**Kick-off: dual-shaft robot servo**

An online brand that sells robot kits to hobbyists and schools wants a dual-shaft digital servo with its two U brackets, shipped assembled as one complete joint. Plan for 50,000 a year. It should sell at about $25, so our factory cost must stay under $11.

**Ratings**
- 35 kg·cm (3.43 N·m) at stall, 1.1 N·m held continuously in a 25 °C room
- 355°/s at 6.8 V, 180° of commanded travel
- 3.5 kg carried at the moving bracket's mounting face
- Supply 4.8 to 6.8 V, at most 29 W
- IP66, because these robots run outdoors and get rinsed
- Free play at the output within 1°

**Size and mass**
- Limb shells are built round the standard servo footprint, so the case must be 40 × 20 mm, lead exit apart.
- With the joint straight, no more than 75 mm between the two mounting faces.
- No more than 110 g complete.

**What it mates with**
- The links before and after it: four M3 screws on a 14 mm circle.
- Existing horns: the standard 25-tooth, 5.9 mm servo spline with an M3 centre screw.
- Existing controllers: a 300 mm lead with the three-pole, 2.54 mm servo plug, and pulses of 0.5 to 2.5 ms.

**Returns**
The brand's present returns are mostly burnt-out servos and loose screws. Customers will leave a jammed joint powered, and it has to survive that. It also has to survive a 1 m drop in a padded mailing bag, with nothing working loose.

**Maker**
The work goes to a servo and small-gear shop. Its hobs go no finer than module 0.3, and it cannot hone a bore under 3 mm. Hand soldering is its dearest labour, so keep the joints few.

## Design

Positions are measured from the output axis and from the middle of the case.

## 1. Two torques to design for

The continuous 1.1 N·m decides the heat. The 3.43 N·m stall decides teeth, shafts and bearings. The payload is the milder case: with the moving web 27.5 mm from the axis, 3.5 kg asks 3.5 × 9.81 × 0.0275 = 0.94 N·m.

## 2. The motor stands beside the output

A 17 mm motor, 20 mm long, stands parallel to the output and 20 mm from it. Two other places lose:

- **Across the case:** a 20 mm motor does not fit the 17.3 mm between 1.35 mm walls.
- **Under the output:** it takes the position sensor's place. The sensor would then need its own gears, and their play would enter the feedback.

The cost aim chooses a brushed coreless motor and a potentiometer. A brushless motor needs a three-phase bridge and more soldered wires.

## 3. Four meshes inside 17.3 mm

The motor turns at 18,000 rpm and 355°/s is 59 rpm, so the ratio must be near 304:1. Three equal meshes need 6.7:1 each. A 9-tooth pinion at module 0.3 then drives a wheel of 9 × 6.7 × 0.3 = 18.1 mm, which is too wide. Four meshes fit:

| Pinion : wheel | Module | Wheel face | Centres |
|---|---|---|---|
| 9:51 | 0.3 | 0.8 mm | 9 mm |
| 12:48 | 0.3 | 1.2 mm | 9 mm |
| 11:49 | 0.3 | 2.2 mm | 9 mm |
| 11:33 | 0.5 | 4 mm | 11 mm |

They give 303:1 on three axes in a row. The first and third gears share the centre pin. The second stands over the motor, as a cup that covers a bridge above the motor pinion.

With an estimated 75% passed by the greased train, stall needs 3.43 / (303 × 0.75) = 15.1 mN·m. The motor would give 17 mN·m at 4.7 A. The board limits it to 4.2 A, which gives that 15.1 mN·m and draws at most 4.2 × 6.8 = 28.6 W.

The last mesh carries 3.43 / 0.00825 = 416 N, hence its coarser teeth. The gears are 16MnCr5, and all but the first wheel are case-hardened. The motor pinion sees only 15.1 / 1.35 = 11 N and is brass.

## 4. Shafts where no bore can be honed

The first and third pinions have reamed bores on a bought 2 mm needle roller. A 2.5 mm pin would leave only 0.3 mm of steel under the first pinion's teeth. The second pinion is smaller still, so it is solid and runs on ground journals.

Two ball bearings, 6 × 12 × 3 and 5 × 11 × 3, carry the output. The tooth force is 416 / cos 20° = 443 N, which splits into about 228 and 215 N. Their static ratings are 295 and 282 N.

## 5. Metal only where the heat is

Holding 1.1 N·m takes about 1.3 A. Through 6.8 / 4.7 = 1.45 Ω that makes 2.4 W cold, and about 3 W with the winding at 90 °C. A wholly plastic case would trap this heat, and a wholly metal one would be heavier and need every bearing and bush seat machined. So an aluminium ring 16 mm high surrounds the front 11.5 mm of the motor, with heat-sink compound in the 0.1 mm gap, between two covers of PA6-GF30.

A moulded deck carries motor, potentiometer, lower bearing and two bushes. The output cover lands on the deck, with a 0.1 mm seam left to the shell. The gears' end float therefore depends on two mouldings and not on the shell.

## 6. One rotating seal

A shaft through both covers would need a second seal and would pass through the potentiometer. The second shaft is therefore a fixed 5.85 mm boss on the rear cover, blind inside, with an idler horn turning on it.

The output has an O-ring. A gasket at each shell face is squeezed from 1.4 to 1.1 mm. Small O-rings seal the four case screws, and a grommet seals the lead.

## 7. Feedback without play

The potentiometer's slit D shaft springs into a socket in the output gear, which presses each prong in by 0.04 mm. The last mesh is thinned by only 0.01 mm a tooth, because its play reaches the output undivided.

## 8. Brackets

Both are 5052 sheet, 20 mm wide: the short one 1.9 mm thick, the long one 3 mm. Only one horn drives the long bracket. If the drive side takes all the twist, a row of web holes sees 3 × 3,430 / (13.6 × 3²) = 84 MPa in shear at stall. In 1.9 mm sheet it would see 210 MPa, and 5052-H32 yields near 110. The horn screws are 6 mm long to suit, and the same screw holds the drive horn on the spline.

The brackets hold about 9,200 mm³ of metal, so steel of the same thicknesses would add 47 g and break the mass limit.

The fixed web stands 36.7 mm from the axis and leaves 4.8 mm behind the case for screw heads. The moving web leaves 11.5 mm in front of the lead's boot, so the lead can turn aside.

If each cheek of the short bracket takes half the stall torque, its screws see, from torque alone, 1.715 / (4 × 0.0106) = 40 N on the four-screw side and up to 1,715 × 7.7 / 142 = 93 N on the three-screw side, taken about those three screws' own centre.

## 9. Board and lead

One FR4 board beside the motor carries controller, bridge and current shunt. After 2 s of stall its program cuts the current to 1.3 A. Eight wires are soldered: three of the lead, two of the motor, three of the potentiometer. That takes 3 + 2 × 5 = 13 joints, the fewest for these wires, as only the lead's far ends are crimped. The lead comes with its plug crimped on.

## Making

At 50,000 a year, dedicated tools pay.

- **Shell:** own extrusion, sawn, milled at both ends, anodised.
- **Covers and deck:** two-plate moulds without slides, so all features lie along the axis.
- **Brackets:** progressive dies, with every hole pierced flat, except the long bracket's horn holes. Those are drilled, since 10 − 7 − 1.6 = 1.4 mm from the arm's edge is too near to pierce in 3 mm sheet.
- **Wheels and pinions:** turned and hobbed. Each steel pinion's own topped teeth press into a broached hole in its wheel.
- **Output gear:** metal injection moulded for its spline and D socket, then hobbed, hardened and ground.
- **Horns and bushes:** turned.
- **Gaskets and grommet:** compression-moulded NBR.
- **Bought:** motor, potentiometer, bearings, pin, washer, O-rings, screws, lead.

## Assembly and service

1. Press pinions into wheels, and the motor pinion onto its shaft.
2. Fit two bushes, lower bearing and motor to the deck, coat the motor with heat-sink compound, and press the deck into the shell.
3. Lower the first gear 2.3 mm off its place, slide it under the bridge and insert the centre pin. Add the second, output and third gears, and grease.
4. Fit two bushes, the O-ring, its washer and the upper bearing in the output cover. Lay the gasket and close the cover.
5. From behind, push in the potentiometer and screw it down.
6. Solder the wires. Lay board, grommet and gasket in the rear cover, close it and drive the four case screws.
7. Fit the short bracket, horns and long bracket.

To open the servo, remove both brackets and the drive horn first, since they cover the case screws. Those screws cut their threads in plastic, so reopenings are limited.

## Check against the brief

- **Stall 3.43 N·m:** motor and gearing reach it by calculation at 6.8 V with a cold winding, without margin. At 4.8 V it is missed: the motor gives 17 × 4.8 / 6.8 = 12 mN·m, or 2.7 N·m at the output. With the winding at 90 °C it is missed even at 6.8 V: 6.8 / 1.8 Ω = 3.8 A gives about 3.1 N·m. Only a stronger motor would cure that, so I ask the buyer: may 3.43 N·m count at 6.8 V and with a cold winding only? The whole joint is to be tested, because the long bracket is only calculated and the short one may take a set.
- **Continuous 1.1 N·m:** to be tested. The winding is estimated at 90 °C.
- **Payload:** to be tested with the continuous torque. It needs 0.94 of the 1.1 N·m with the load's centre at the mounting face. The centre may lie only about 4 mm further out; a longer load must be lighter.
- **Speed:** missed by a little. The calculated 356°/s rests on 18,000 rpm, the motor's unloaded speed, and a friction of only 17 / 356 = 0.05 mN·m at the motor takes the 1°/s to spare. The shortfall is to be tested. A faster winding would cost stall torque, so I ask the buyer what shortfall is acceptable.
- **Supply and power:** 28.6 W calculated. To be tested, because the current limit may run only 1.5% high; so is the range down to 4.8 V.
- **Travel:** the bracket has room, as it meets the case only at 136° from straight. The controller's program sets the 180°, which is to be tested.
- **Footprint:** met, 40 × 20 mm; the lead's boot adds 3 mm.
- **Between mounting faces:** met, 27.5 + 36.7 = 64.2 mm of the 75 mm allowed.
- **Mass:** 98 g estimated, about 103 g with the short bracket in 3 mm sheet, inside 110 g; to be weighed.
- **Free play:** estimated at 0.8°; to be tested.
- **Link pattern, spline, lead, plug:** met, with four 3.2 mm holes on a 14 mm circle in each web; 25 teeth, 5.9 mm and an M3 centre screw; 300 mm; three poles at 2.54 mm.
- **Pulses:** to be tested, because the controller's program reads them.
- **IP66 and the drop:** to be tested. Horn and centre screws have locking patches.
- **Jammed joint:** to be tested. Survival depends on the program's cut-back, because the winding heats faster than the thermistor.
- **Cost:** not costed. The brushed motor, potentiometer, mouldings and stamped brackets serve it.

Weak spots, all still open:

- The output gear's tooth roots reach an estimated 1,300 MPa at stall. That rules out endless reversals. How many stalls they stand isn't shown, and must be worked out from the fatigue strength of the moulded, hardened steel. If it is too few, the last mesh needs a wider face.
- A stall against something right at the web adds 62 N on the drive arm. The upper bearing then sees about 330 N, above its static rating. It must give way to one rated higher than that, with room made for it in the output cover.
- The short bracket sees 3 × 1,715 / (13.6 × 1.9²) = 105 MPa in shear at stall if its cheeks share the twist evenly, and 5052-H32 yields near 110. One cheek need only take over 110 / 210 = 52% to pass that, so a hard stall may leave a set. The bracket must be of 3 mm sheet, which sees 84 MPa even if one cheek takes all. That adds about 5 g, and needs longer cheek screws, a cheek cut clear of the idler horn, and cheek holes drilled instead of pierced, as they too come within 1.4 mm of the edge. The stall test must then show whether it keeps its shape.
- There is no internal stop. At 7 mm radius it would take 490 N in nylon. A runaway joint stalls with the long bracket on the case instead, and whether both bear that has to be worked out.
- There is no holding brake, so a load falls when the supply is cut, slowed only by the motor and the train's friction. The bridge can brake it while the falling motor feeds the board, but a shorted motor feeds nothing. A slow sinking without supply is therefore missed. Still to be worked out is a circuit that holds the short by itself when the supply goes, and lets go before the bridge drives. It must then be timed with a falling load before release: the 3.5 kg should sink at about 0.94 / (303 × 0.017) × 356 = 65°/s.

Besides the open tests, the open sums and the costing, three things hold up release: the held short, the new short bracket and upper bearing, and the buyer's two answers, where a no means another motor. The model that follows doesn't have the held short, that bracket or that bearing yet.

design.py (build123d, millimetres) builds the pieces and their assembly, and ends with product, the parts list, where each made piece names the folder of its shop programs. Its other words: bodies: what moves as one, the first standing still; joins: how the copies of a body hold; joints: a tree, each at 0 in the pose drawn; couples: gears, screws, belts and cables; cables: drawn only; order: each copy with the way it comes from, and how far; show: about six seconds of the product at work; stands: false if it is held, hung or bolted down; mounted: what a wall, door or bench holds; yearly: how many are made in a year; spec: the ratings, loads, sizes and flows of such a product; drives: what moves each axis; tools: tool points with their payload. Part 1 of 2:

FILE: design.py
"""Dual-shaft 35 kg cm robot servo with its two U brackets: one complete joint."""
import math
from collections import namedtuple

from build123d import *


# Pieces are drawn in the servo's own axes: Z is the output axis and points to the spline,
# X runs from the motor end to the cable end, and Z = 0 is the middle of the case.

# ---- case
CASE_L, CASE_W, CASE_R = 40, 20, 1.2
CASE_X = -10  # middle of the case
FACE = 19.5  # outer faces of the two covers
SHELL_TOP, SHELL_BOTTOM, SHELL_EDGE = 7, -9, 0.1
COVER_RIM = SHELL_TOP + 0.1  # the output cover lands on the deck and clamps it; a fine seam stays open to the shell
WALL, ROOF = 1.35, 1.5
ROOM_L, ROOM_W, ROOM_R = CASE_L - 2 * WALL, CASE_W - 2 * WALL, 1.15
END_X = CASE_X + CASE_L / 2  # the cable end
DRAFT, LEAD_IN = 0.5, 0.3
FRONT_BEVEL, REAR_BEVEL = (1.2, 2.8), (1.5, 2)  # inward, along the axis
BLEND_R = 2.5  # between bevel and wall
CORNERS = [(CASE_X + x, y) for x in (-17.5, 17.5) for y in (-7.5, 7.5)]
CORNER_BOSS_R, CORNER_HOLE, SHELL_HOLE = 2.2, 2.3, 2.4
CORNER_INSET = CASE_W / 2 - CORNERS[1][1]
COLUMN = CORNER_INSET + CORNER_BOSS_R  # how far the covers' screw columns reach in from each corner
RECESS, RECESS_R, SCREW_SEAT = 4.6, 2.1, 17
SCREW_SEAL_D, SCREW_SEAL_DEPTH = 3.2, 0.4
COLLAR_D, COLLAR_TOP, COLLAR_HOLE = 12, 20.5, 6.2
DIMPLE_X, DIMPLE_D, DIMPLE_DEPTH, PIP_D, PIP_H = -15.4, 2, 0.3, 0.7, 0.2
PILOT, PILOT_DEPTH = 1.6, 4.8  # for 2 mm tapping screws
CASE_SCREW_L, CHEEK_SCREW_L = 30, 6
SPARE_PILOTS = [(-6.5, y) for y in (-8.3, 8.3)]
IDLER_D, IDLER_END, IDLER_HOLE = 5.85, -24.3, 2.4

# ---- how shell, deck and covers locate and seal each other
SHELL_WALL, POCKET_R = 1.55, 2.5  # as extruded; both ends are milled out to the size of the covers' room
SLIP, CRUSH_RIB_D, CRUSH = 0.1, 0.8, 0.04  # the deck and the rear cover's lip have play in the shell, and crush ribs take it up
INSERT_L, INSERT_W = ROOM_L - 2 * SLIP, ROOM_W - 2 * SLIP
SIDE_RIBS_X, END_RIB_Y = (-25.15, 3), 5.15
LIP_T, LIP_H, LIP_GAP, TRACK_W, TRACK_DEPTH = 0.8, 2, 8.2, 1.587, 2.2  # the rear cover's lip, and its track in the shell
GATE_W, GATE_ROOM = 2, 0.15  # the deck's gate, and the room for its scar in the shell
KEY_PLAY = 0.02  # the deck's corners fit the output cover's columns, and pass the gears' reaction to them
REBATE_W, GROOVE_DEPTH = 1, 1.1  # a gasket's groove: the shell's rebate outside, the deck's frame or the lip inside
GASKET_W, GASKET_H = 0.8, 1.4  # squeezed by 21%; fills 82% of its groove

# ---- gear train, 303:1: each pinion and the wheel that it drives
Gear = namedtuple("Gear", "module teeth shift topping thinning")  # shift and topping in modules, thinning in mm
PRESSURE_ANGLE = 20
SHIFT, TOPPING = 0.45, 0.15  # pinions are shifted out and topped to a land of 0.35 to 0.5 modules; wheels are shifted in
FAST_THINNING, SLOW_THINNING = 0.03, 0.01  # the fine teeth have room for the scatter of their moulded seats; the last mesh sets the output's backlash
MOTOR_X, CENTRE_X = -20, -11
MOTOR_PINION, WHEEL_1 = Gear(0.3, 9, SHIFT, TOPPING, FAST_THINNING), Gear(0.3, 51, -SHIFT, 0, FAST_THINNING)
PINION_1, WHEEL_2 = Gear(0.3, 12, SHIFT, TOPPING, FAST_THINNING), Gear(0.3, 48, -SHIFT, 0, FAST_THINNING)
PINION_2, WHEEL_3 = Gear(0.3, 11, SHIFT, TOPPING, FAST_THINNING), Gear(0.3, 49, -SHIFT, 0, FAST_THINNING)
PINION_3, WHEEL_4 = Gear(0.5, 11, SHIFT, TOPPING, SLOW_THINNING), Gear(0.5, 33, -SHIFT, 0, SLOW_THINNING)
MOTOR_SHAFT_D, MOTOR_PRESS = 1.2, 0.015
MOTOR_PINION_Z, MOTOR_PINION_BORE = (4.2, 6.4), MOTOR_SHAFT_D - MOTOR_PRESS
# the gears float 0.3 between the bushes' flanges; faces that pass each other stay 0.15 apart beyond that
WHEEL_1_Z, PINION_1_Z = (5.4, 6.2), (5.4, 8.3)
WHEEL_2_Z, HUB_2_Z, PINION_2_Z = (6.7, 7.9), (10.35, 12.35), (10.35, 15.25)
WHEEL_3_Z, PINION_3_Z = (12.9, 15.1), (8.4, 15.3)
WHEEL_4_Z = (8.4, 12.4)
GEAR_GAP = 0.25  # between a wheel's tips and the walls round it
HUB_2_D, CUP_2_D = 9.6, 7.2
# a pinion's teeth are topped to d where its wheel sits; the wheel's toothed hole starts from a pilot that clears their root fillets
Spigot = namedtuple("Spigot", "d pilot")
SPIGOT_1, SPIGOT_2, SPIGOT_3, SPIGOT_PRESS = Spigot(4, 3.4), Spigot(3.7, 3.2), Spigot(6.1, 5.2), 0.01
PIN_D, PIN_L, PIN_ROOM_TOP = 2, 15.8, 18.5  # the centre pin is a push fit in its bushes, and stands on the shell's web
BORE_1, BORE_3 = PIN_D + 0.03, PIN_D + 0.02  # the fast first gear and the slow third one run on it
ARBOR_D, ARBOR_Z = PIN_D - 0.02, (7.9, 17.8)  # the second pinion is solid, and runs on journals of its own
BUSH_D, BUSH_L, BUSH_FLANGE_D, BUSH_FLANGE, BUSH_PRESS = 4.5, 2.4, 5.2, 0.2, 0.05
BUSH_BOSS_D, COVER_BUSH_Z = 7, 15.6

# ---- output shaft
Bearing = namedtuple("Bearing", "bore d width inner outer z")  # inner and outer: the rings' diameters toward the balls
UPPER, LOWER = Bearing(6, 12, 3, 7.7, 10.2, 15.4), Bearing(5, 11, 3, 6.8, 9.2, 2)  # MR126 and 685; stall loads each to 0.8 of its static rating
SEAT_PLAY, SEAT_CRUSH, RING_RELIEF = 0.04, 0.09, 0.3  # the outer rings are pressed onto ribs in their seats
JOURNAL_D, STUB_D, END_FLOAT = UPPER.bore - 0.01, LOWER.bore - 0.01, 0.2  # the inner rings slide on
STUB_Z, SHOULDER_Z = (LOWER.z + END_FLOAT / 2, LOWER.z + LOWER.width + END_FLOAT / 2), UPPER.z - END_FLOAT / 2
NECK_D, SHOULDER_D = 5.9, 6.6
SEAL_CORD, SEAL_GROOVE_D, SEAL_TOP = 1, 7.6, 19.95
WASHER_D, WASHER_T = 10, 0.2  # closes the seal's groove toward the bearing
SPLINE_TEETH, SPLINE_D, SPLINE_ROOT, SPLINE_Z = 25, 5.9, 5.3, (20.1, 24.7)  # standard 25T servo spline
SPLINE_RAMP = 25  # its gaps run out at this angle, and lead the seal onto the journal
CENTRE_THREAD_L, CENTRE_DRILL_L = 6, 7.5
POT_SOCKET_Z, POT_SOCKET_PLAY, POT_GRIP = (7.6, 10.1), 0.04, 0.04  # the D-shaped hole takes the potentiometer's shaft one way only, and presses each prong in by the grip

# ---- deck, motor, potentiometer, board
DECK_SEAT, DECK_UNDER, DECK_TOP, FRAME_TOP, BEARING_FLOOR = 2.5, 3.6, 5.1, 8.1, 0.5
RIB = 1
OUTPUT_WELL_D, SLIDE_IN = 14.2, 2.3  # the first gear is lowered so far off its place, and slid under the bridge
FRAME_GAP = 7  # beside the first wheel, where the frame would be too thin to fill
MOTOR_D, MOTOR_L, MOTOR_NOSE_D, MOTOR_NOSE, MOTOR_CAP_D, MOTOR_CAP = 17, 20, 6, 1, 10, 2
NOSE_PLAY, NOSE_RIB_X = 0.02, 1  # the nose's seat; its two crush ribs begin so far from the motor's axis, toward the first wheel
MOTOR_SCREWS, MOTOR_SCREW_SEAT, MOTOR_THREAD_L = [(MOTOR_X, y) for y in (-5.5, 5.5)], DECK_TOP - 0.3, 3.2
MOTOR_TABS = [(MOTOR_X + 6.3, y) for y in (-3, 3)]
CRADLE_BORE, CRADLE_D, CRADLE_END = 17.2, 19.7, -12.4  # heat-sink compound fills the gap round the motor; it isn't drawn
MOTOR_WELL_D, MOTOR_WELL_FLOOR = MOTOR_D + 0.5, DECK_SEAT - MOTOR_L + 0.3
BRIDGE_D, BRIDGE_Z, PINION_HOLE = 6.6, (6.8, 10), 4.1
POT_D, POT_H, POT_FACE, POT_EAR, POT_NOSE_D, POT_NOSE = 10, 4, 0.4, 0.5, 5, 1.2
POT_BACK = POT_FACE - POT_H
POT_SHAFT_D, POT_FLAT, POT_SHAFT_TOP = 3, 1, 9.6  # the flat is measured from the axis
POT_SLIT_W, POT_SLIT_L = 0.4, 7.5  # the flat is as long as the slit; the two prongs spring into the gear's socket, so that the feedback has no play
POT_SCREWS = [(0, y) for y in (-6.7, 6.7)]
POT_TAGS = [(x, -3.4) for x in (-1.6, 0, 1.6)]
SHELL_BOSS_X, SHELL_BOSS_Y, LEDGE_Y = 4.2, 5.6, 6
BOARD_T, BOARD_X, BOARD_W = 1, (-13.5, 7.5), 15
BOARD_Z, BOARD_FLOAT = SHELL_BOTTOM - BOARD_T, 0.15  # the board never holds the rear cover off its gasket
LEAD_PADS = [(4.6, y) for y in (1.9, 0, -1.9)]  # ground, supply, pulse
MOTOR_PADS = [(-4.2, y) for y in (-5.7, 5.7)]
POT_PADS = [(x + 1, -6.3) for x, _ in POT_TAGS]
LEAD_D, LEAD_Z = 1.5, -11
NOTCH_W, NOTCH_DEPTH = 6.5, 3.8
BOOT_L, GROMMET_LIP, GROMMET_SQUEEZE = 3, 0.6, 0.2  # squeeze on each side of the neck
MOTOR_WIRE_D, POT_WIRE_D = 1.1, 0.5
PLUG_L, PLUG_W, PLUG_H, PLUG_PITCH = 14, 7.9, 2.7, 2.54  # standard three-pole servo plug

# ---- horns and brackets
HORN_D, HORN_T, HORN_HUB_D, HORN_HUB = 20, 2.5, 9, 2
HORN_CIRCLE, HORN_HOLE, IDLER_BORE = 14, 3.2, 6
SOCKET_BORE, RELIEF_D, RELIEF_W = 5.4, 6.4, 0.8  # the broach and its chips run out into the relief
DRIVE_FACE, IDLER_FACE = 26, -24.3  # where the long bracket lies on the horns
SHEET = 1.9  # the stock sheet nearest to 2 mm
LONG_SHEET = 3  # one horn alone drives the long bracket; each sheet's least bend radius is its own thickness
STRIP_W = 20
M3_HEAD_D, M3_HEAD_H = 4.6, 1.9
LONG_REACH, SHORT_REACH = 27.5, 36.7  # axis to the outside of each web
ARM_HOLE, WEB_HOLE, M3_HOLE, M2_HOLE = 7.8, 6, 3.2, 2.2
WEB_PITCH = HORN_CIRCLE / math.sqrt(2)
CHEEK_X, CHEEK_SQUARE, CHEEK_CIRCLE, CHEEK_R = MOTOR_X, 15, 14.6, 2.5
SQUARE_SCREWS = [(CHEEK_X + x * CHEEK_SQUARE / 2, y * CHEEK_SQUARE / 2) for x in (-1, 1) for y in (-1, 1)]
ROUND_SCREWS = [(CHEEK_X + x * CHEEK_CIRCLE / 2, y * CHEEK_CIRCLE / 2) for x, y in ((0, 1), (-1, 0), (0, -1))]

# ---- pose
TRAVEL = 180
ARM_ANGLE = 83  # from straight
AXIS_H = math.hypot(LONG_REACH, STRIP_W / 2)
# the lead's way from the boot to its plug, in the product's axes: x, y, depth under the axis, and the ribbon's lean about x
LEAD_WAY = [(END_X + BOOT_L, LEAD_Z, 0, 0), (17.5, -12, 0.5, 25), (20.5, -12, 3.5, 25), (20.5, -9, 9.5, 35), (16, -6.5, 12.5, 35),
            (3, -7, 15.5, 20), (-16.5, -4.5, 14.5, -20), (-28, 10, 14, -45), (-33, 22, 12.5, -55), (-27.5, 34, 14.5, -25), (-16.5, 47, 22, 0),
            (-3, 58, 26, 55), (17, 65.5, 27.5, 95), (34.5, 62, 26.5, 140), (45, 46.5, 26.5, 180), (49.5, 36.5, 26.5, 180), (50.5, 28.5, 26, 170),
            (45, 22.5, 26.5, 180), (32, 22, 26.5, 180), (23, 37, 26.5, 160), (12, 48, 27, 120), (-2, 45, AXIS_H - PLUG_H / 2, 90)]
LEAD_PLACES = [Vector(x, y, AXIS_H - depth) for x, y, depth, _ in LEAD_WAY]

UP = (Align.CENTER, Align.CENTER, Align.MIN)
DOWN = (Align.CENTER, Align.CENTER, Align.MAX)


# ---------------------------------------------------------------- shared features
def level(z):
    return Plane.XY.offset(z)


def polar(r, angle):
    return r * math.cos(angle), r * math.sin(angle)


def tip_d(gear):
    return gear.module * (gear.teeth + 2 + 2 * (gear.shift - gear.topping))


def root_d(gear):
    return gear.module * (gear.teeth - 2.5 + 2 * gear.shift)


def flank(gear, tip):
    """Radius and half angle of a tooth at five steps up its involute, from where its root fillet ends."""
    module, teeth, alpha = gear.module, gear.teeth, math.radians(PRESSURE_ANGLE)
    base = module * teeth / 2 * math.cos(alpha)
    half = (module * (math.pi / 2 + 2 * gear.shift * math.tan(alpha)) - gear.thinning) / (module * teeth) + math.tan(alpha) - alpha
    low, high = (math.sqrt(max((d / 2 / base) ** 2 - 1, 0)) for d in (root_d(gear) + module, tip))
    rolls = [low + (high - low) * k / 4 for k in range(5)]
    return [(base * math.hypot(1, t), half - t + math.atan(t)) for t in rolls]


def toothed(gear, tip):
    """The outline of a spur gear with fully rounded roots, with a tooth on +X."""
    steps, root, pitch = flank(gear, tip), root_d(gear) / 2, 2 * math.pi / gear.teeth
    (start, foot), (top, land) = steps[0], steps[-1]
    edges = []
    for a in (k * pitch for k in range(gear.teeth)):
        for side in (-1, 1):
            for part in (steps[:3], steps[2:]):
                edges.append(Edge.make_three_point_arc(*(polar(r, a + side * half) for r, half in part)))
        edges.append(Edge.make_three_point_arc(*(polar(top, a + side * land) for side in (-1, 0, 1))))
        edges.append(Edge.make_three_point_arc(polar(start, a + foot), polar(root, a + pitch / 2), polar(start, a + pitch - foot)))
    return Face(Wire.combine(edges)[0])


def cut_teeth(gear, span):
    """Takes the tooth gaps out of the blank between two heights."""
    tip = tip_d(gear) + 0.1 * gear.module
    gaps = Face(Wire.make_circle(tip / 2 + 0.5), [toothed(gear, tip).outer_wire()])
    extrude(level(span[0]) * gaps, span[1] - span[0], dir=(0, 0, 1), mode=Mode.SUBTRACT)


def turned(profile, mode=Mode.ADD):
    """Revolves a list of (diameter, z) about Z."""
    with BuildSketch(Plane.XZ, mode=Mode.PRIVATE) as section:
        Polygon(*[(d / 2, z) for d, z in profile], align=None)
    revolve(section.sketch.faces(), Axis.Z, mode=mode)


def raised(outline, places, z0, z1, lean, mode):
    """Extrudes an outline from z0 to z1 at each place; its sides lean inward by that draft."""
    base = Plane((0, 0, z0), x_dir=(1, 0, 0), z_dir=(0, 0, math.copysign(1, z1 - z0)))
    body = Solid.extrude(base * outline.face(), (0, 0, z1 - z0))
    if lean:
        body = body.draft(body.faces().sort_by(Axis.Z)[1:-1], base, lean)
    with Locations(*places):
        add(body, mode=mode)


def rounds(places, d, z0, z1, draft=0, mode=Mode.ADD):
    """Round bosses or holes, d across at z0, that narrow toward z1 by their draft."""
    with BuildSketch(mode=Mode.PRIVATE) as circle:
        Circle(d / 2)
    raised(circle.sketch, places, z0, z1, draft, mode)


def holes(places, d, z0, z1, draft=0):
    rounds(places, d, z0, z1, draft, Mode.SUBTRACT)


def lead_in(places, d, z, size=LEAD_IN):
    """A 45 degree chamfer at the mouth of a hole; size is negative where the hole runs down from z."""
    rounds(places, d + 2 * abs(size), z, z + size, 45, Mode.SUBTRACT)


def blocks(places, length, width, z0, z1, radius=0, draft=0, mode=Mode.ADD):
    """Ribs, pads or pockets of that size at z0, that narrow toward z1 by their draft."""
    with BuildSketch(mode=Mode.PRIVATE) as pad:
        RectangleRounded(length, width, radius) if radius else Rectangle(length, width)
    raised(pad.sketch, places, z0, z1, draft, mode)


def corner_places(reach, size):
    """Middles of four squares of that size that reach so far into the case's corners."""
    return [(CASE_X + x * (CASE_L / 2 - reach + size / 2), y * (CASE_W / 2 - reach + size / 2)) for x in (-1, 1) for y in (-1, 1)]


def crush_ribs(z0, z1):
    """Eight half-round ribs that centre an insert in the shell; they taper toward z1, the end that goes in first."""
    inset, knee = CRUSH_RIB_D / 2 - CRUSH, z1 - math.copysign(2 * LEAD_IN, z1 - z0)
    places = [(x, y * (ROOM_W / 2 - inset)) for x in SIDE_RIBS_X for y in (-1, 1)]
    places += [(CASE_X + x * (ROOM_L / 2 - inset), y * END_RIB_Y) for x in (-1, 1) for y in (-1, 1)]
    rounds(places, CRUSH_RIB_D, z0, knee)
    rounds(places, CRUSH_RIB_D, knee, (knee + z1) / 2, 35)


def bearing_seat(bearing, mouth, floor):
    """A seat with six crush ribs and a lead-in; its floor touches the outer ring only."""
    way = math.copysign(1, floor - mouth)
    with BuildSketch(mode=Mode.PRIVATE) as seat:
        Circle((bearing.d + SEAT_PLAY) / 2)
        with PolarLocations(bearing.d / 2, 6, start_angle=30):
            Rectangle(1, 1.2, mode=Mode.SUBTRACT)
        Circle((bearing.d - SEAT_CRUSH) / 2)
    raised(seat.sketch, [(0, 0)], mouth, floor, 0, Mode.SUBTRACT)
    lead_in([(0, 0)], bearing.d - SEAT_CRUSH, mouth, way * LEAD_IN)
    holes([(0, 0)], bearing.outer, floor, floor + way * RING_RELIEF)


def bush_seats(places, mouth, depth):
    """Holes for bushes, with a lead-in; depth is negative where they run down from the mouth."""
    holes(places, BUSH_D - BUSH_PRESS, mouth, mouth + depth)
    lead_in(places, BUSH_D - BUSH_PRESS, mouth, math.copysign(0.2, depth))


def cover_section(plane, middle, width, rim, face, bevel):
    """Two drafted walls from the rim; with a bevel, each blends into a flat slope up to the face."""
    way = math.copysign(1, face)
    inward, along = bevel or (0, 0)
    knee = face - way * along
    half = [(width / 2, rim), (width / 2 - abs(knee - rim) * math.tan(math.radians(DRAFT)), knee)] + [(width / 2 - inward, face)] * bool(bevel)
    with BuildSketch(mode=Mode.PRIVATE) as section:
        Polygon(*[(middle + u, z) for u, z in half], *[(middle - u, z) for u, z in half[::-1]], align=None)
        if bevel:
            fillet(section.vertices().group_by(Axis.Y)[1], BLEND_R)
    return plane * section.sketch


# ---------------------------------------------------------------- case
def cover_skin(rim, face, side_bevel, end_bevel):
    with BuildPart() as skin:
        extrude(cover_section(Plane.YZ, 0, CASE_W, rim, face, side_bevel), CASE_L, both=True)
        extrude(cover_section(Plane.XZ, CASE_X, CASE_L, rim, face, end_bevel), CASE_W, both=True, mode=Mode.INTERSECT)
        fillet([edge for edge in skin.edges() if abs((edge @ 0).Z - (edge @ 1).Z) > 0.01], CASE_R)
    return skin.part


def output_cover_skin():
    return cover_skin(COVER_RIM, FACE, FRONT_BEVEL, FRONT_BEVEL)


def rear_cover_skin():
    return cover_skin(SHELL_BOTTOM, -FACE, REAR_BEVEL, None)


def cover_room(length, width, rim, roof):
    """The hollow of a cover before its bosses go in."""
    with BuildPart() as room:
        blocks([(CASE_X, 0)], length, width, rim, roof, ROOM_R, DRAFT)
        fillet(room.faces().sort_by(Axis.Z)[-1 if roof > rim else 0].edges(), 1)
    return room.part


def output_cover_room():
    return cover_room(ROOM_L, ROOM_W, COVER_RIM, FACE - ROOF)


def rear_cover_room():
    return cover_room(INSERT_L - 2 * LIP_T, INSERT_W - 2 * LIP_T, SHELL_BOTTOM, ROOF - FACE)


def make_output_cover():
    bushes = [(CENTRE_X, 0), (MOTOR_X, 0)]
    pilot_floor, seat_r = FACE - PILOT_DEPTH, UPPER.d / 2 + WALL
    with BuildPart() as cover:
        add(output_cover_skin())
        add(output_cover_room(), mode=Mode.SUBTRACT)
        # corner columns, and the walls of the screw recesses
        blocks(corner_places(COLUMN, 8), 8, 8, COVER_RIM, FACE, CORNER_BOSS_R, -DRAFT)
        blocks(corner_places(RECESS + RIB, 8), 8, 8, FACE, SCREW_SEAT - RIB, RECESS_R + RIB, DRAFT)
        # seats of the bearing and the bushes, tied by ribs to each other and to the walls
        rounds([(0, 0)], 2 * seat_r, FACE, UPPER.z, DRAFT)
        rounds(bushes, BUSH_BOSS_D, FACE, COVER_BUSH_Z, DRAFT)
        blocks([(MOTOR_X / 2, 0)], -MOTOR_X, RIB, FACE, COVER_BUSH_Z, draft=DRAFT)
        blocks([Rot(0, 0, angle) * Pos(seat_r + 0.6, 0) for angle in (-90, 0, 90)], 3, RIB, FACE, COVER_BUSH_Z, draft=DRAFT)
        blocks([Rot(0, 0, angle) * Pos(seat_r, 0) for angle in (-45, 45, 180)], 1.6, 3 * RIB, FACE, SCREW_SEAT - RIB, draft=DRAFT)
        # bosses behind the pilot holes, run into the walls
        for x, y in ROUND_SCREWS + SPARE_PILOTS:
            size = 3.8 if (x, y) in ROUND_SCREWS else 3.2
            out = (0, math.copysign(2, y)) if y else (-2, 0)
            blocks([(x + out[0], y + out[1])], size + 2 * abs(out[0]), size + 2 * abs(out[1]), FACE, pilot_floor - 0.9, size / 2 - 0.1, DRAFT)
        add(output_cover_skin(), mode=Mode.INTERSECT)
        # room for the output gear and the third wheel
        holes([(0, 0)], tip_d(WHEEL_4) + 2 * GEAR_GAP, COVER_RIM, WHEEL_3_Z[0], DRAFT)
        holes([(CENTRE_X, 0)], tip_d(WHEEL_3) + 2 * GEAR_GAP, WHEEL_3_Z[0], UPPER.z, DRAFT)
        # collar
        rounds([(0, 0)], COLLAR_D, FACE, COLLAR_TOP, 3)
        fillet(cover.edges().group_by(Axis.Z)[-1], 0.4)
        holes([(0, 0)], COLLAR_HOLE, SEAL_TOP, COLLAR_TOP)
        # the seal's groove, and the holes for bearing and bushes
        holes([(0, 0)], SEAL_GROOVE_D, UPPER.z, SEAL_TOP)
        lead_in([(0, 0)], SEAL_GROOVE_D, UPPER.z + UPPER.width + RING_RELIEF, 0.15)
        bearing_seat(UPPER, UPPER.z, UPPER.z + UPPER.width)
        bush_seats(bushes, COVER_BUSH_Z, BUSH_L + 0.1)
        holes(bushes[:1], PIN_D + 0.4, COVER_BUSH_Z, PIN_ROOM_TOP)
        # screw recesses, seats of the screws' seals, pilot holes, and the dimple with its pip
        blocks(corner_places(RECESS, 8), 8, 8, FACE, SCREW_SEAT, RECESS_R, DRAFT, Mode.SUBTRACT)
        holes(CORNERS, CORNER_HOLE, COVER_RIM, SCREW_SEAT, DRAFT)
        holes(CORNERS, SCREW_SEAL_D, SCREW_SEAT, SCREW_SEAT - SCREW_SEAL_DEPTH)
        holes(ROUND_SCREWS + SPARE_PILOTS, PILOT, FACE, pilot_floor)
        holes([(DIMPLE_X, 0)], DIMPLE_D, FACE, FACE - DIMPLE_DEPTH, 45)
        rounds([(DIMPLE_X, 0)], PIP_D, FACE - DIMPLE_DEPTH, FACE - DIMPLE_DEPTH + PIP_H, 20)
    return cover.part


def rear_cover_lip():
    """It centres the cover in the shell and backs the gasket; screws, motor and grommet stand in its gaps."""
    top = SHELL_BOTTOM + LIP_H
    with BuildPart() as lip:
        blocks([(CASE_X, 0)], INSERT_L, INSERT_W, SHELL_BOTTOM, top, ROOM_R, DRAFT)
        chamfer(lip.edges().group_by(Axis.Z)[-1], LEAD_IN)
        crush_ribs(SHELL_BOTTOM, top)
        blocks([(CASE_X, 0)], INSERT_L - 2 * LIP_T, INSERT_W - 2 * LIP_T, SHELL_BOTTOM, top, ROOM_R, -DRAFT, Mode.SUBTRACT)
        blocks(corner_places(CORNER_INSET + SHELL_HOLE / 2, 8), 8, 8, SHELL_BOTTOM, top, mode=Mode.SUBTRACT)
        blocks([(CASE_X, 0)], CASE_L, LIP_GAP, SHELL_BOTTOM, top, mode=Mode.SUBTRACT)
        blocks([(MOTOR_X, 0)], LIP_GAP, CASE_W, SHELL_BOTTOM, top, mode=Mode.SUBTRACT)
    return lip.part


def make_rear_cover():
    floor, ledge = ROOF - FACE, BOARD_Z - BOARD_FLOAT
    inner_screws = [p for p in SQUARE_SCREWS if p not in CORNERS]
    with BuildPart() as cover:
        add(rear_cover_skin())
        add(rear_cover_room(), mode=Mode.SUBTRACT)
        # screw columns and bosses, and four ledges under the board
        blocks(corner_places(COLUMN, 8), 8, 8, -FACE, SHELL_BOTTOM, CORNER_BOSS_R, DRAFT)
        blocks([(x, y + math.copysign(2, y)) for x, y in inner_screws], 3.8, 7.8, -FACE, -FACE + PILOT_DEPTH + RIB, 1.8, DRAFT)
        blocks([(x, math.copysign(LEDGE_Y + 2, y)) for x, y in inner_screws], RIB, 4, -FACE, ledge, draft=DRAFT)
        blocks([(SHELL_BOSS_X + RIB, y * (LEDGE_Y + 2)) for y in (-1, 1)], 2 * RIB, 4, -FACE, ledge, draft=DRAFT)
        rounds([(0, 0)], IDLER_D, -FACE, floor + 1.5, DRAFT)  # root of the idler boss
        add(rear_cover_skin(), mode=Mode.INTERSECT)
        holes([(MOTOR_X, 0)], MOTOR_WELL_D, SHELL_BOTTOM, MOTOR_WELL_FLOOR, DRAFT)
        add(rear_cover_lip())
        # idler boss
        rounds([(0, 0)], IDLER_D, -FACE, IDLER_END)
        chamfer(cover.edges().group_by(Axis.Z)[0], LEAD_IN)
        holes([(0, 0)], IDLER_HOLE, IDLER_END, floor)
        # pilot holes, all blind: a web parts the two in each corner and keeps water out
        holes(CORNERS + inner_screws, PILOT, -FACE, -FACE + PILOT_DEPTH)
        holes(CORNERS, PILOT, SHELL_BOTTOM, SHELL_BOTTOM - PILOT_DEPTH)
        lead_in(CORNERS, PILOT, SHELL_BOTTOM, -0.2)
        # notch for the neck of the lead's grommet, and a recess in the thick wall for its flange
        blocks([(END_X, 0)], 2 * WALL + 1, NOTCH_W, SHELL_BOTTOM, SHELL_BOTTOM - NOTCH_DEPTH, draft=DRAFT, mode=Mode.SUBTRACT)
        blocks([(END_X - WALL - 1, 0)], 2, LIP_GAP, SHELL_BOTTOM, floor, draft=DRAFT, mode=Mode.SUBTRACT)
    return cover.part


def shell_profile(bore=CRADLE_BORE):
    """The extruded section: the motor's cradle, and a room with a screw boss in two corners."""
    end, width = END_X - SHELL_WALL, CASE_W - 2 * SHELL_WALL
    with BuildSketch(mode=Mode.PRIVATE) as room:
        with Locations(((CRADLE_END + end) / 2, 0)):
            Rectangle(end - CRADLE_END, width)
        with Locations((MOTOR_X, 0)):
            Circle(CRADLE_D / 2, mode=Mode.SUBTRACT)
        with Locations(*[(SHELL_BOSS_X + 3, y * (SHELL_BOSS_Y + 3)) for y in (-1, 1)]):
            Rectangle(6, 6, mode=Mode.SUBTRACT)
        fillet(room.vertices(), 0.8)
    with BuildSketch() as profile:
        with Locations((CASE_X, 0)):
            RectangleRounded(CASE_L, CASE_W, CASE_R)
        with Locations((MOTOR_X, 0)):
            Circle(bore / 2, mode=Mode.SUBTRACT)
        add(room.sketch, mode=Mode.SUBTRACT)
    return profile.sketch


def milled_track(length, width, radius, face, floor):
    """What the small cutter takes from a face of the shell on its way round inside that outline."""
    with BuildSketch(level(face), mode=Mode.PRIVATE) as track:
        with Locations((CASE_X, 0)):
            RectangleRounded(length, width, radius)
            Rectangle(length - 2 * TRACK_W, width - 2 * TRACK_W, mode=Mode.SUBTRACT)
    extrude(track.sketch, floor - face, mode=Mode.SUBTRACT)


def make_middle_shell():
    rebate = ROOM_L + 2 * REBATE_W, ROOM_W + 2 * REBATE_W, ROOM_R + 0.1
    with BuildPart() as shell:
        extrude(level(SHELL_BOTTOM) * shell_profile(), SHELL_TOP - SHELL_BOTTOM)
        chamfer([edge for face in shell.faces().filter_by(Plane.XY) for edge in face.outer_wire().edges()], SHELL_EDGE)
        # screw holes, the deck's pocket, the track for the rear cover's lip and the rebates for the gaskets
        holes(CORNERS, SHELL_HOLE, SHELL_BOTTOM, SHELL_TOP)
        blocks([(CASE_X, 0)], ROOM_L, ROOM_W, SHELL_TOP, DECK_SEAT, POCKET_R, mode=Mode.SUBTRACT)
        blocks([(CASE_X - GATE_ROOM, 0)], ROOM_L, GATE_W + 2 * POCKET_R, SHELL_TOP, DECK_SEAT, POCKET_R, mode=Mode.SUBTRACT)
        milled_track(ROOM_L, ROOM_W, ROOM_R, SHELL_BOTTOM, SHELL_BOTTOM + TRACK_DEPTH)
        milled_track(*rebate, SHELL_TOP, COVER_RIM - GROOVE_DEPTH)
        milled_track(*rebate, SHELL_BOTTOM, SHELL_BOTTOM + GROOVE_DEPTH)
    return shell.part


def make_gasket():
    with BuildPart() as gasket:
        with BuildSketch():
            RectangleRounded(ROOM_L + 2 * GASKET_W, ROOM_W + 2 * GASKET_W, ROOM_R + 0.1)
            RectangleRounded(ROOM_L, ROOM_W, ROOM_R + 0.1 - GASKET_W, mode=Mode.SUBTRACT)
        extrude(amount=GASKET_H)
        fillet(gasket.faces().filter_by(Plane.XY).edges(), 0.35)  # a bead on each face
    return gasket.part


def deck_window():
    """What the core leaves open under the bridge: the way of the motor pinion and the first wheel."""
    with BuildSketch() as window:
        with Locations((MOTOR_X, 0)):
            Circle(BRIDGE_D / 2 + 0.05)
        with Locations((CENTRE_X, 0)):
            Circle(tip_d(WHEEL_1) / 2 + GEAR_GAP, mode=Mode.INTERSECT)
        with Locations((MOTOR_X, 0)):
            Circle(PINION_HOLE / 2)
    return window.sketch


def nose_seat():
    """The window opens this seat toward the first wheel; a crush rib at each end presses the motor's nose against the closed side."""
    with BuildSketch() as seat:
        Circle((MOTOR_NOSE_D + NOSE_PLAY) / 2)
        with Locations((NOSE_RIB_X, 0)):
            Rectangle(MOTOR_NOSE_D, MOTOR_NOSE_D, align=(Align.MIN, Align.CENTER), mode=Mode.SUBTRACT)
        Circle((MOTOR_NOSE_D - SEAT_CRUSH) / 2)
    return seat.sketch


def deck_well():
    """The room inside the deck's frame, in which the first two wheels run."""
    with BuildSketch() as well:
        Circle(OUTPUT_WELL_D / 2)
        with Locations((CENTRE_X + SLIDE_IN / 2, 0)):
            SlotCenterToCenter(SLIDE_IN, tip_d(WHEEL_1) + 0.4)
        with Locations((MOTOR_X, 0)):
            Circle(tip_d(WHEEL_2) / 2 + GEAR_GAP)
    return well.sketch


def deck_hollow():
    """The underside between the skirt and the corner pads, which stand on the shell."""
    with BuildSketch() as hollow:
        with Locations((CASE_X, 0)):
            Rectangle(INSERT_L - 2 * RIB, INSERT_W - 2 * RIB)
        with Locations(*corner_places(COLUMN, 8)):
            RectangleRounded(8, 8, CORNER_BOSS_R, mode=Mode.SUBTRACT)
    return hollow.sketch


def make_gear_deck():
    post_end = POT_BACK + POT_EAR
    with BuildPart() as deck:
        # plate and frame: the frame backs the gasket, and its corners are keyed to the cover's columns
        blocks([(CASE_X, 0)], INSERT_L, INSERT_W, DECK_TOP, DECK_SEAT, POCKET_R, DRAFT)
        blocks([(CASE_X, 0)], INSERT_L, INSERT_W, DECK_TOP, FRAME_TOP, POCKET_R, DRAFT)
        blocks(corner_places(COLUMN + KEY_PLAY, 8), 8, 8, COVER_RIM, FRAME_TOP, CORNER_BOSS_R, -DRAFT, Mode.SUBTRACT)
        chamfer(deck.edges().group_by(Axis.Z)[-1], LEAD_IN)
        chamfer(deck.edges().group_by(Axis.Z)[0], LEAD_IN)
        crush_ribs(DECK_TOP, DECK_SEAT)
        blocks(corner_places(CORNER_INSET + CORNER_HOLE / 2, 6), 6, 6, DECK_SEAT, COVER_RIM, CORNER_HOLE / 2, mode=Mode.SUBTRACT)
        raised(deck_well(), [(0, 0)], DECK_TOP, FRAME_TOP, -DRAFT, Mode.SUBTRACT)
        blocks([(CENTRE_X + SLIDE_IN / 2, 0)], FRAME_GAP, CASE_W, DECK_TOP, FRAME_TOP, draft=-DRAFT, mode=Mode.SUBTRACT)
        raised(deck_hollow(), [(0, 0)], DECK_SEAT, DECK_UNDER, DRAFT, Mode.SUBTRACT)
        # underside: seats of the motor, the centre bush and the lower bearing, ribs, and the potentiometer's posts
        rounds([(MOTOR_X, 0)], MOTOR_NOSE_D + 2.8, DECK_UNDER, DECK_SEAT, DRAFT)
        blocks([(MOTOR_X, 0)], 4, INSERT_W - RIB, DECK_UNDER, DECK_SEAT, draft=DRAFT)
        rounds([(CENTRE_X, 0)], BUSH_BOSS_D, DECK_UNDER, DECK_SEAT, DRAFT)
        rounds([(0, 0)], LOWER.d + 2 * WALL, DECK_UNDER, BEARING_FLOOR, DRAFT)
        blocks([(CASE_X, 0)], INSERT_L - RIB, 2 * RIB, DECK_UNDER, DECK_SEAT, draft=DRAFT)
        blocks([(CENTRE_X, 0)], RIB, INSERT_W - RIB, DECK_UNDER, DECK_SEAT, draft=DRAFT)
        rounds(POT_SCREWS, 3.3, DECK_UNDER, post_end, DRAFT)
        # bridge over the motor pinion, which carries the second gear's bush
        rounds([(MOTOR_X, 0)], BRIDGE_D, DECK_TOP, BRIDGE_Z[1], DRAFT)
        extrude(level(DECK_SEAT) * deck_window(), BRIDGE_Z[0] - DECK_SEAT, mode=Mode.SUBTRACT)
        bush_seats([(MOTOR_X, 0)], BRIDGE_Z[1], -BUSH_L - 0.1)
        # holes; the potentiometer has play, and centres itself on the output gear before it is screwed down
        raised(nose_seat(), [(MOTOR_X, 0)], DECK_SEAT, DECK_SEAT + MOTOR_NOSE + 0.1, 0, Mode.SUBTRACT)
        lead_in([(MOTOR_X, 0)], MOTOR_NOSE_D - SEAT_CRUSH, DECK_SEAT)
        holes(MOTOR_SCREWS, 1.8, DECK_SEAT, DECK_TOP)
        holes(MOTOR_SCREWS, 3.5, DECK_TOP, MOTOR_SCREW_SEAT)
        bush_seats([(CENTRE_X, 0)], DECK_TOP, DECK_SEAT - DECK_TOP)
        bearing_seat(LOWER, DECK_TOP, LOWER.z)
        holes([(0, 0)], POT_NOSE_D + 0.2, BEARING_FLOOR, LOWER.z)
        lead_in([(0, 0)], POT_NOSE_D + 0.2, BEARING_FLOOR)
        holes(POT_SCREWS, 1.3, post_end, LOWER.z - RING_RELIEF)
    return deck.part


def lead_slot():
    with BuildSketch(mode=Mode.PRIVATE) as slot:
        with GridLocations(LEAD_D, 0, 3, 1):
            Circle(LEAD_D / 2)
        Rectangle(2 * LEAD_D, 0.5)  # the webs between the cores
    return slot.sketch


def make_grommet():
    """Boot, neck and inner flange in one; the neck is squeezed between the rear cover's notch and the shell, and so grips the lead."""
    low, inside = SHELL_BOTTOM - NOTCH_DEPTH, END_X - WALL - 0.1
    with BuildPart() as grommet:
        blocks([(END_X - WALL / 2, 0)], WALL + 0.2, NOTCH_W + 2 * GROMMET_SQUEEZE, low - GROMMET_SQUEEZE, SHELL_BOTTOM + GROMMET_SQUEEZE)
        blocks([(inside - 0.4, 0)], 0.8, NOTCH_W + 2 * GROMMET_LIP, low - GROMMET_LIP, SHELL_BOTTOM + GROOVE_DEPTH)  # it rises to back the gasket
        with BuildSketch(Plane.YZ.offset(END_X)):
            with Locations((0, LEAD_Z)):
                RectangleRounded(NOTCH_W + 2 * GROMMET_LIP, NOTCH_DEPTH + 2 * GROMMET_LIP, 1)
        extrude(amount=BOOT_L, taper=8)
        extrude(Plane.YZ.offset(END_X + BOOT_L) * Pos(0, LEAD_Z) * lead_slot(), -2 * BOOT_L, mode=Mode.SUBTRACT)
    return grommet.part


def board_outline():
    with BuildSketch() as outline:
        with Locations((sum(BOARD_X) / 2, 0)):
            Rectangle(BOARD_X[1] - BOARD_X[0], BOARD_W)
        with Locations((MOTOR_X, 0)):
            Circle(MOTOR_D / 2 + 0.4, mode=Mode.SUBTRACT)
        with Locations(*CORNERS[2:]):
            Circle(CORNER_BOSS_R + 0.2, mode=Mode.SUBTRACT)
    return outline.sketch


def make_control_board():
    with BuildPart() as board:
        extrude(board_outline(), BOARD_T)
    return board.part


# ---------------------------------------------------------------- gears
def make_motor_pinion():
    low, high = MOTOR_PINION_Z
    with BuildPart() as pinion:
        rounds([(0, 0)], tip_d(MOTOR_PINION), low, high)
        cut_teeth(MOTOR_PINION, MOTOR_PINION_Z)
        holes([(0, 0)], MOTOR_PINION_BORE, low, high)
    return pinion.part


def pinion_profile(gear, span, spigot, seat):
    """A pinion's blank: full size where it meshes, topped to the spigot where its wheel sits."""
    tip, d = tip_d(gear), spigot.d
    if seat[0] == span[0]:
        return [(d - 0.3, span[0]), (d, span[0] + 0.15), (d, seat[1]), (tip, seat[1]), (tip, span[1])]
    return [(tip, span[0]), (tip, seat[0]), (d, seat[0]), (d, span[1] - 0.15), (d - 0.3, span[1])]


def bored_pinion(gear, span, spigot, seat, bore):
    with BuildPart() as pinion:
        turned([(bore, span[0]), *pinion_profile(gear, span, spigot, seat), (bore, span[1])])
        cut_teeth(gear, span)
    return pinion.part


def make_first_pinion():
    return bored_pinion(PINION_1, PINION_1_Z, SPIGOT_1, WHEEL_1_Z, BORE_1)


def make_third_pinion():
    return bored_pinion(PINION_3, PINION_3_Z, SPIGOT_3, WHEEL_3_Z, BORE_3)


def journal_profile(d, end, shoulder):
    """One of the second pinion's journals, from its chamfered end to the teeth."""
    return [(d - 2 * LEAD_IN, end), (d, end + math.copysign(LEAD_IN, shoulder - end)), (d, shoulder)]


def make_second_pinion():
    lower, upper = (journal_profile(ARBOR_D, end, shoulder) for end, shoulder in zip(ARBOR_Z, PINION_2_Z))
    with BuildPart() as pinion:
        turned([(0, ARBOR_Z[0]), *lower, *pinion_profile(PINION_2, PINION_2_Z, SPIGOT_2, HUB_2_Z), *upper[::-1], (0, ARBOR_Z[1])])
        cut_teeth(PINION_2, PINION_2_Z)
    return pinion.part


def toothed_hole(gear, spigot, mouth, end):
    """The broached hole that grips a pinion's topped teeth; the pinion enters at its mouth."""
    holes([(0, 0)], spigot.pilot, mouth, end)
    lead_in([(0, 0)], spigot.pilot, mouth, math.copysign(0.2, end - mouth))
    extrude(level(min(mouth, end)) * toothed(gear, spigot.d - SPIGOT_PRESS), abs(end - mouth), dir=(0, 0, 1), mode=Mode.SUBTRACT)


def flat_wheel(gear, mouth, end, its_pinion, spigot):
    with BuildPart() as wheel:
        rounds([(0, 0)], tip_d(gear), mouth, end)
        cut_teeth(gear, sorted((mouth, end)))
        toothed_hole(its_pinion, spigot, mouth, end)
    return wheel.part


def make_first_wheel():
    return flat_wheel(WHEEL_1, *WHEEL_1_Z[::-1], PINION_1, SPIGOT_1)


def make_third_wheel():
    return flat_wheel(WHEEL_3, *WHEEL_3_Z, PINION_3, SPIGOT_3)


def make_second_wheel():
    (low, high), (web, top), tip = WHEEL_2_Z, HUB_2_Z, tip_d(WHEEL_2)
    with BuildPart() as wheel:
        turned([(CUP_2_D, low), (tip, low), (tip, high), (HUB_2_D, high), (HUB_2_D, top - 0.3), (HUB_2_D - 0.6, top), (0, top), (0, web), (CUP_2_D, web)])
        cut_teeth(WHEEL_2, WHEEL_2_Z)
        toothed_hole(PINION_2, SPIGOT_2, top, web)
    return wheel.part


def serration():
    """Corners of the 25T spline, with a tooth on +X."""
    tooth = [(SPLINE_ROOT, -0.43), (SPLINE_D, -0.07), (SPLINE_D, 0.07), (SPLINE_ROOT, 0.43)]
    return [polar(d / 2, 2 * math.pi * (k + part) / SPLINE_TEETH) for k in range(SPLINE_TEETH) for d, part in tooth]


def output_blank():
    """The output gear without its teeth and its centre thread."""
    (low, high), (foot, end), (stub_end, neck), tip = WHEEL_4_Z, SPLINE_Z, STUB_Z, tip_d(WHEEL_4)
    core_d, socket_d = SPLINE_ROOT - 0.1, POT_SHAFT_D + POT_SOCKET_PLAY
    ramp_top = foot + (JOURNAL_D - core_d) / 2 / math.tan(math.radians(SPLINE_RAMP))
    with BuildPart() as blank:
        turned([(0, stub_end), (STUB_D - 2 * LEAD_IN, stub_end), (STUB_D, stub_end + LEAD_IN), (STUB_D, neck), (NECK_D, neck), (NECK_D, low),
                (tip, low), (tip, high), (SHOULDER_D, high), (SHOULDER_D, SHOULDER_Z), (JOURNAL_D, SHOULDER_Z), (JOURNAL_D, foot), (core_d, ramp_top), (0, ramp_top)])
        roots = blank.edges().filter_by(GeomType.CIRCLE).filter_by_position(Axis.Z, low, high).sort_by(SortBy.RADIUS)[:2]
        fillet(roots, 0.3)
        with BuildSketch(level(foot)):
            Polygon(*serration(), align=None)
        extrude(amount=end - foot)
        turned([(JOURNAL_D, end - 0.4), (JOURNAL_D, end), (JOURNAL_D - 0.8, end)], Mode.SUBTRACT)
        # socket of the potentiometer's shaft: round, then a cone that leads onto its flat and the narrow land opposite
        lead_in([(0, 0)], socket_d, stub_end)
        holes([(0, 0)], socket_d, stub_end, POT_SOCKET_Z[0])
        holes([(0, 0)], socket_d, POT_SOCKET_Z[0], POT_SOCKET_Z[0] + 2 * LEAD_IN, 45)
        with BuildSketch(level(POT_SOCKET_Z[0])):
            Circle(socket_d / 2)
            with Locations((0, POT_FLAT - POT_GRIP)):
                Rectangle(socket_d, socket_d, align=(Align.CENTER, Align.MIN), mode=Mode.SUBTRACT)
            with Locations((0, POT_GRIP - POT_SHAFT_D / 2)):
                Rectangle(socket_d, socket_d, align=(Align.CENTER, Align.MAX), mode=Mode.SUBTRACT)
        extrude(amount=POT_SOCKET_Z[1] - POT_SOCKET_Z[0], mode=Mode.SUBTRACT)
    return blank.part


def make_output_gear():
    end = SPLINE_Z[1]
    with BuildPart() as gear:
        add(output_blank())
        cut_teeth(WHEEL_4, WHEEL_4_Z)
        holes([(0, 0)], 2.5, end, end - CENTRE_DRILL_L)
        holes([(0, 0)], 3, end, end - CENTRE_THREAD_L)  # M3
        lead_in([(0, 0)], 3, end, -LEAD_IN)
    return gear.part


def bush_profile():
    return [(BUSH_D - 0.4, -BUSH_L), (BUSH_D, 0.2 - BUSH_L), (BUSH_D, 0), (BUSH_FLANGE_D, 0), (BUSH_FLANGE_D, BUSH_FLANGE)]


def make_bush():
    """Z = 0 is the underside of the flange. The body is knurled to bite into the nylon."""
    with BuildPart() as bush:
        turned([(PIN_D, -BUSH_L), *bush_profile(), (PIN_D + 0.4, BUSH_FLANGE), (PIN_D, 0)])
    return bush.part


# ---------------------------------------------------------------- horns and brackets
def horn_profile():
    """Z = 0 is the face that the bracket lies on; the hub points down."""
    back = -HORN_T - HORN_HUB
    return [(HORN_HUB_D - 0.4, back), (HORN_HUB_D, back + 0.2), (HORN_HUB_D, -HORN_T), (HORN_D - 0.4, -HORN_T), (HORN_D, 0.2 - HORN_T), (HORN_D, -0.2), (HORN_D - 0.4, 0)]


def horn_screws():
    return [polar(HORN_CIRCLE / 2, k * math.pi / 2) for k in range(4)]

def make_drive_horn():
    back, floor = -HORN_T - HORN_HUB, SPLINE_Z[1] - DRIVE_FACE
    with BuildPart() as horn:
        turned([(HORN_HOLE, floor), (0, floor), (0, back), *horn_profile(), (HORN_HOLE, 0)])
        holes([(0, 0)], SOCKET_BORE, back, floor)
        with BuildSketch(level(back)):  # 25T socket, a push fit on the spline
            Polygon(*serration(), align=None)
        extrude(amount=floor - back, mode=Mode.SUBTRACT)
        holes([(0, 0)], RELIEF_D, floor, floor - RELIEF_W)
        lead_in([(0, 0)], SOCKET_BORE, back, 0.5)
        holes(horn_screws(), 3, 0, -HORN_T)  # M3
    return horn.part


def make_idler_horn():
    back = -HORN_T - HORN_HUB
    with BuildPart() as horn:
        turned([(IDLER_BORE, back + 0.3), (IDLER_BORE + 0.6, back), *horn_profile(), (IDLER_BORE, 0)])
        holes(horn_screws(), 3, 0, -HORN_T)  # M3
    return horn.part


def u_strip(web, tips, low, high, sheet):
    """A bent strip: the web's outside at X = web, the legs' inner faces at Z = low and high."""
    way = math.copysign(1, tips - web)
    with BuildSketch(Plane.XZ, mode=Mode.PRIVATE) as section:
        for start, grow, mode in ((web, sheet, Mode.ADD), (web + way * sheet, 0, Mode.SUBTRACT)):
            with Locations((start + way * 50, (low + high) / 2)):
                RectangleRounded(100, high - low + 2 * grow, sheet + grow, mode=mode)
        with Locations(((web + tips) / 2, (low + high) / 2)):
            Rectangle(abs(tips - web), 100, mode=Mode.INTERSECT)
    extrude(section.sketch, STRIP_W / 2, both=True)


def web_holes(rows):
    """Across the strip, along it, diameter: the pattern that takes the next horn or bracket."""
    return [(0, 0, WEB_HOLE)] + [(u * WEB_PITCH / 2, (k - (rows - 1) / 2) * WEB_PITCH, M3_HOLE) for k in range(rows) for u in (-1, 1)]


def arm_holes():
    spare = [polar(HORN_CIRCLE / 2, k * math.pi / 4) for k in (-1, 1)]
    return [(0, 0, ARM_HOLE)] + [(x, y, M3_HOLE) for x, y in horn_screws() + spare]


def cheek_holes(square):
    screws = SQUARE_SCREWS if square else ROUND_SCREWS + [(CHEEK_X + CHEEK_CIRCLE / 2, 0)]
    return [(CHEEK_X, 0, ARM_HOLE)] + [(x, y, M2_HOLE) for x, y in screws]


def shaped_leg(z0, z1, tip, inward, radius, pattern):
    """Rounds the end of one leg and pierces it; inward is the way along X from its tip to the web."""
    with BuildSketch(level(z0), mode=Mode.PRIVATE) as scrap:
        with Locations((tip + inward * radius / 2, 0)):
            Rectangle(radius, STRIP_W)
        with Locations(*[(tip + inward * radius, y * (STRIP_W / 2 - radius)) for y in (-1, 1)]):
            Circle(radius, mode=Mode.SUBTRACT)
        if radius < STRIP_W / 2:
            with Locations((tip, 0)):
                Rectangle(2 * radius, STRIP_W - 2 * radius, mode=Mode.SUBTRACT)
        for x, y, d in pattern:
            with Locations((x, y)):
                Circle(d / 2)
    extrude(scrap.sketch, z1 - z0, mode=Mode.SUBTRACT)


def pierced_web(x, middle, pattern, sheet):
    with BuildSketch(Plane.YZ.offset(x), mode=Mode.PRIVATE) as punches:
        for across, along, d in pattern:
            with Locations((across, middle + along)):
                Circle(d / 2)
    extrude(punches.sketch, sheet, both=True, mode=Mode.SUBTRACT)


def make_long_bracket():
    tip = -STRIP_W / 2
    with BuildPart() as bracket:
        u_strip(LONG_REACH, tip, IDLER_FACE, DRIVE_FACE, LONG_SHEET)
        shaped_leg(DRIVE_FACE, DRIVE_FACE + LONG_SHEET, tip, 1, STRIP_W / 2, arm_holes())
        shaped_leg(IDLER_FACE, IDLER_FACE - LONG_SHEET, tip, 1, STRIP_W / 2, arm_holes())
        pierced_web(LONG_REACH, (DRIVE_FACE + IDLER_FACE) / 2, web_holes(4), LONG_SHEET)
    return bracket.part


def make_short_bracket():
    tip = CHEEK_X + STRIP_W / 2
    with BuildPart() as bracket:
        u_strip(-SHORT_REACH, tip, -FACE, FACE, SHEET)
        shaped_leg(FACE, FACE + SHEET, tip, -1, STRIP_W / 2, cheek_holes(square=False))
        shaped_leg(-FACE, -FACE - SHEET, tip, -1, CHEEK_R, cheek_holes(square=True))
        pierced_web(-SHORT_REACH, 0, web_holes(2), SHEET)
    return bracket.part


# ---------------------------------------------------------------- bought parts
def pan_screw(d, length, head_d, head_h, pointed=False):
    """A cross-recessed pan head screw; Z = 0 is under the head. Rolling the thread leaves a blunt end cupped."""
    tip_size, tip_l = (0.2 * d, 0.8 * d) if pointed else (0.76 * d, 0.12 * d)
    centre = [(0, -length)] if pointed else [(0, 0.15 * d - length), (0.15 * d, 0.15 * d - length), (0.3 * d, -length)]
    side, floor = 0.5 * head_h, 0.2 * head_h
    with BuildPart() as screw:
        with BuildSketch(Plane.XZ):
            with BuildLine():
                Polyline((0.3 * head_d, head_h), (0.2 * head_d, head_h), (0.05 * head_d, floor), (0, floor), *centre, (tip_size / 2, -length),
                         (d / 2, tip_l - length), (d / 2, 0), (head_d / 2, 0), (head_d / 2, side))
                TangentArc((head_d / 2, side), (0.3 * head_d, head_h), tangent=(0, 1))
            make_face()
        revolve(axis=Axis.Z)
        for plane in (Plane.XZ, Plane.YZ):
            with BuildSketch(plane):
                Polygon((-0.34 * head_d, head_h), (-0.15 * head_d, floor), (0.15 * head_d, floor), (0.34 * head_d, head_h), align=None)
            extrude(amount=0.075 * head_d, both=True, mode=Mode.SUBTRACT)
    return screw.part


def make_horn_screw():
    """Eight hold the long bracket on the horns; the ninth is the spline's centre screw."""
    return pan_screw(3, 6, M3_HEAD_D, M3_HEAD_H)


def make_cheek_screw():
    return pan_screw(2, CHEEK_SCREW_L, 3.4, 1.3)


def make_case_screw():
    return pan_screw(2, CASE_SCREW_L, 3.8, 1.6)


def make_motor_screw():
    return pan_screw(1.6, 5, 3.2, 1.3)


def make_potentiometer_screw():
    return pan_screw(1.6, 4.5, 3, 1.33, pointed=True)


def o_ring(bore, cord):
    with BuildPart() as ring:
        Torus((bore + cord) / 2, cord / 2)
    return ring.part


def make_output_seal():
    return o_ring(UPPER.bore, SEAL_CORD)


def make_screw_seal():
    return o_ring(2, 0.5)


def make_seal_washer():
    with BuildPart() as washer:
        turned([(COLLAR_HOLE, 0), (WASHER_D, 0), (WASHER_D, WASHER_T), (COLLAR_HOLE, WASHER_T)])
    return washer.part


def inner_ring(bearing):
    with BuildPart() as ring:
        turned([(bearing.bore, 0), (bearing.inner, 0), (bearing.inner, bearing.width), (bearing.bore, bearing.width)])
    return ring.part


def outer_ring(bearing):
    with BuildPart() as ring:
        turned([(bearing.outer, 0), (bearing.d, 0), (bearing.d, bearing.width), (bearing.outer, bearing.width)])
        with Locations((0, 0, bearing.width / 2)):
            Cylinder(bearing.outer / 2, bearing.width / 2)
            Cylinder(bearing.inner / 2 + 0.02, bearing.width / 2, mode=Mode.SUBTRACT)
    return ring.part


def make_bearing_inner_ring():
    return inner_ring(UPPER)


def make_bearing_outer_ring():
    return outer_ring(UPPER)


def make_lower_bearing_inner_ring():
    return inner_ring(LOWER)


def make_lower_bearing_outer_ring():
    return outer_ring(LOWER)


def make_centre_pin():
    with BuildPart() as pin:
        Cylinder(PIN_D / 2, PIN_L, align=UP)
        chamfer(pin.edges().filter_by(GeomType.CIRCLE), 0.2)
    return pin.part


def make_motor():
    """Z = 0 is the mounting face. The solder tabs stand on the step of the end cap, well clear of the rear cover."""
    step = MOTOR_CAP - MOTOR_L
    with BuildPart() as motor:
        Cylinder(MOTOR_D / 2, -step, align=DOWN)
        chamfer(motor.edges().filter_by(GeomType.CIRCLE), 0.4)
        rounds([(0, 0)], MOTOR_CAP_D, step, -MOTOR_L)
        Cylinder(MOTOR_NOSE_D / 2, MOTOR_NOSE, align=UP)
        chamfer(motor.edges().group_by(Axis.Z)[-1], 0.2)
        holes([(0, 0)], MOTOR_SHAFT_D + 0.04, MOTOR_NOSE, 2 - MOTOR_L)
        holes([(x - MOTOR_X, y) for x, y in MOTOR_SCREWS], 1.6, 0, -MOTOR_THREAD_L)  # M1.6
        blocks([(x - MOTOR_X, y) for x, y in MOTOR_TABS], 0.3, 1.5, step, step - 1.2)  # solder tabs
    return motor.part


def make_motor_shaft():
    with BuildPart() as shaft:
        rounds([(0, 0)], MOTOR_SHAFT_D, 2.05 - MOTOR_L, MOTOR_PINION_Z[1] - DECK_SEAT)
    return shaft.part


def make_potentiometer():
    """Z = 0 is its front face; the two ears are at the back."""
    with BuildPart() as pot:
        Cylinder(POT_D / 2, POT_H, align=DOWN)
        Cylinder(POT_NOSE_D / 2, POT_NOSE, align=UP)
        with BuildSketch(level(-POT_H)):
            SlotCenterToCenter(2 * POT_SCREWS[1][1], 3.1, rotation=90)
        extrude(amount=POT_EAR)
        holes(POT_SCREWS, 1.9, -POT_H, POT_EAR - POT_H)
        holes([(0, 0)], POT_SHAFT_D + 0.04, POT_NOSE, 1 - POT_H)
        blocks(POT_TAGS, 0.9, 0.3, -POT_H, -POT_H - 1)  # solder tags
    return pot.part


def make_potentiometer_shaft():
    top = POT_SHAFT_TOP - POT_FACE
    with BuildPart() as shaft:
        rounds([(0, 0)], POT_SHAFT_D, 1.05 - POT_H, top)
        blocks([(0, POT_FLAT + 0.5)], POT_SHAFT_D, 1, top - POT_SLIT_L, top, mode=Mode.SUBTRACT)
        chamfer(shaft.edges().group_by(Axis.Z)[-1], LEAD_IN)
        blocks([(0, 0)], POT_SHAFT_D + 1, POT_SLIT_W, top - POT_SLIT_L, top, mode=Mode.SUBTRACT)
    return shaft.part
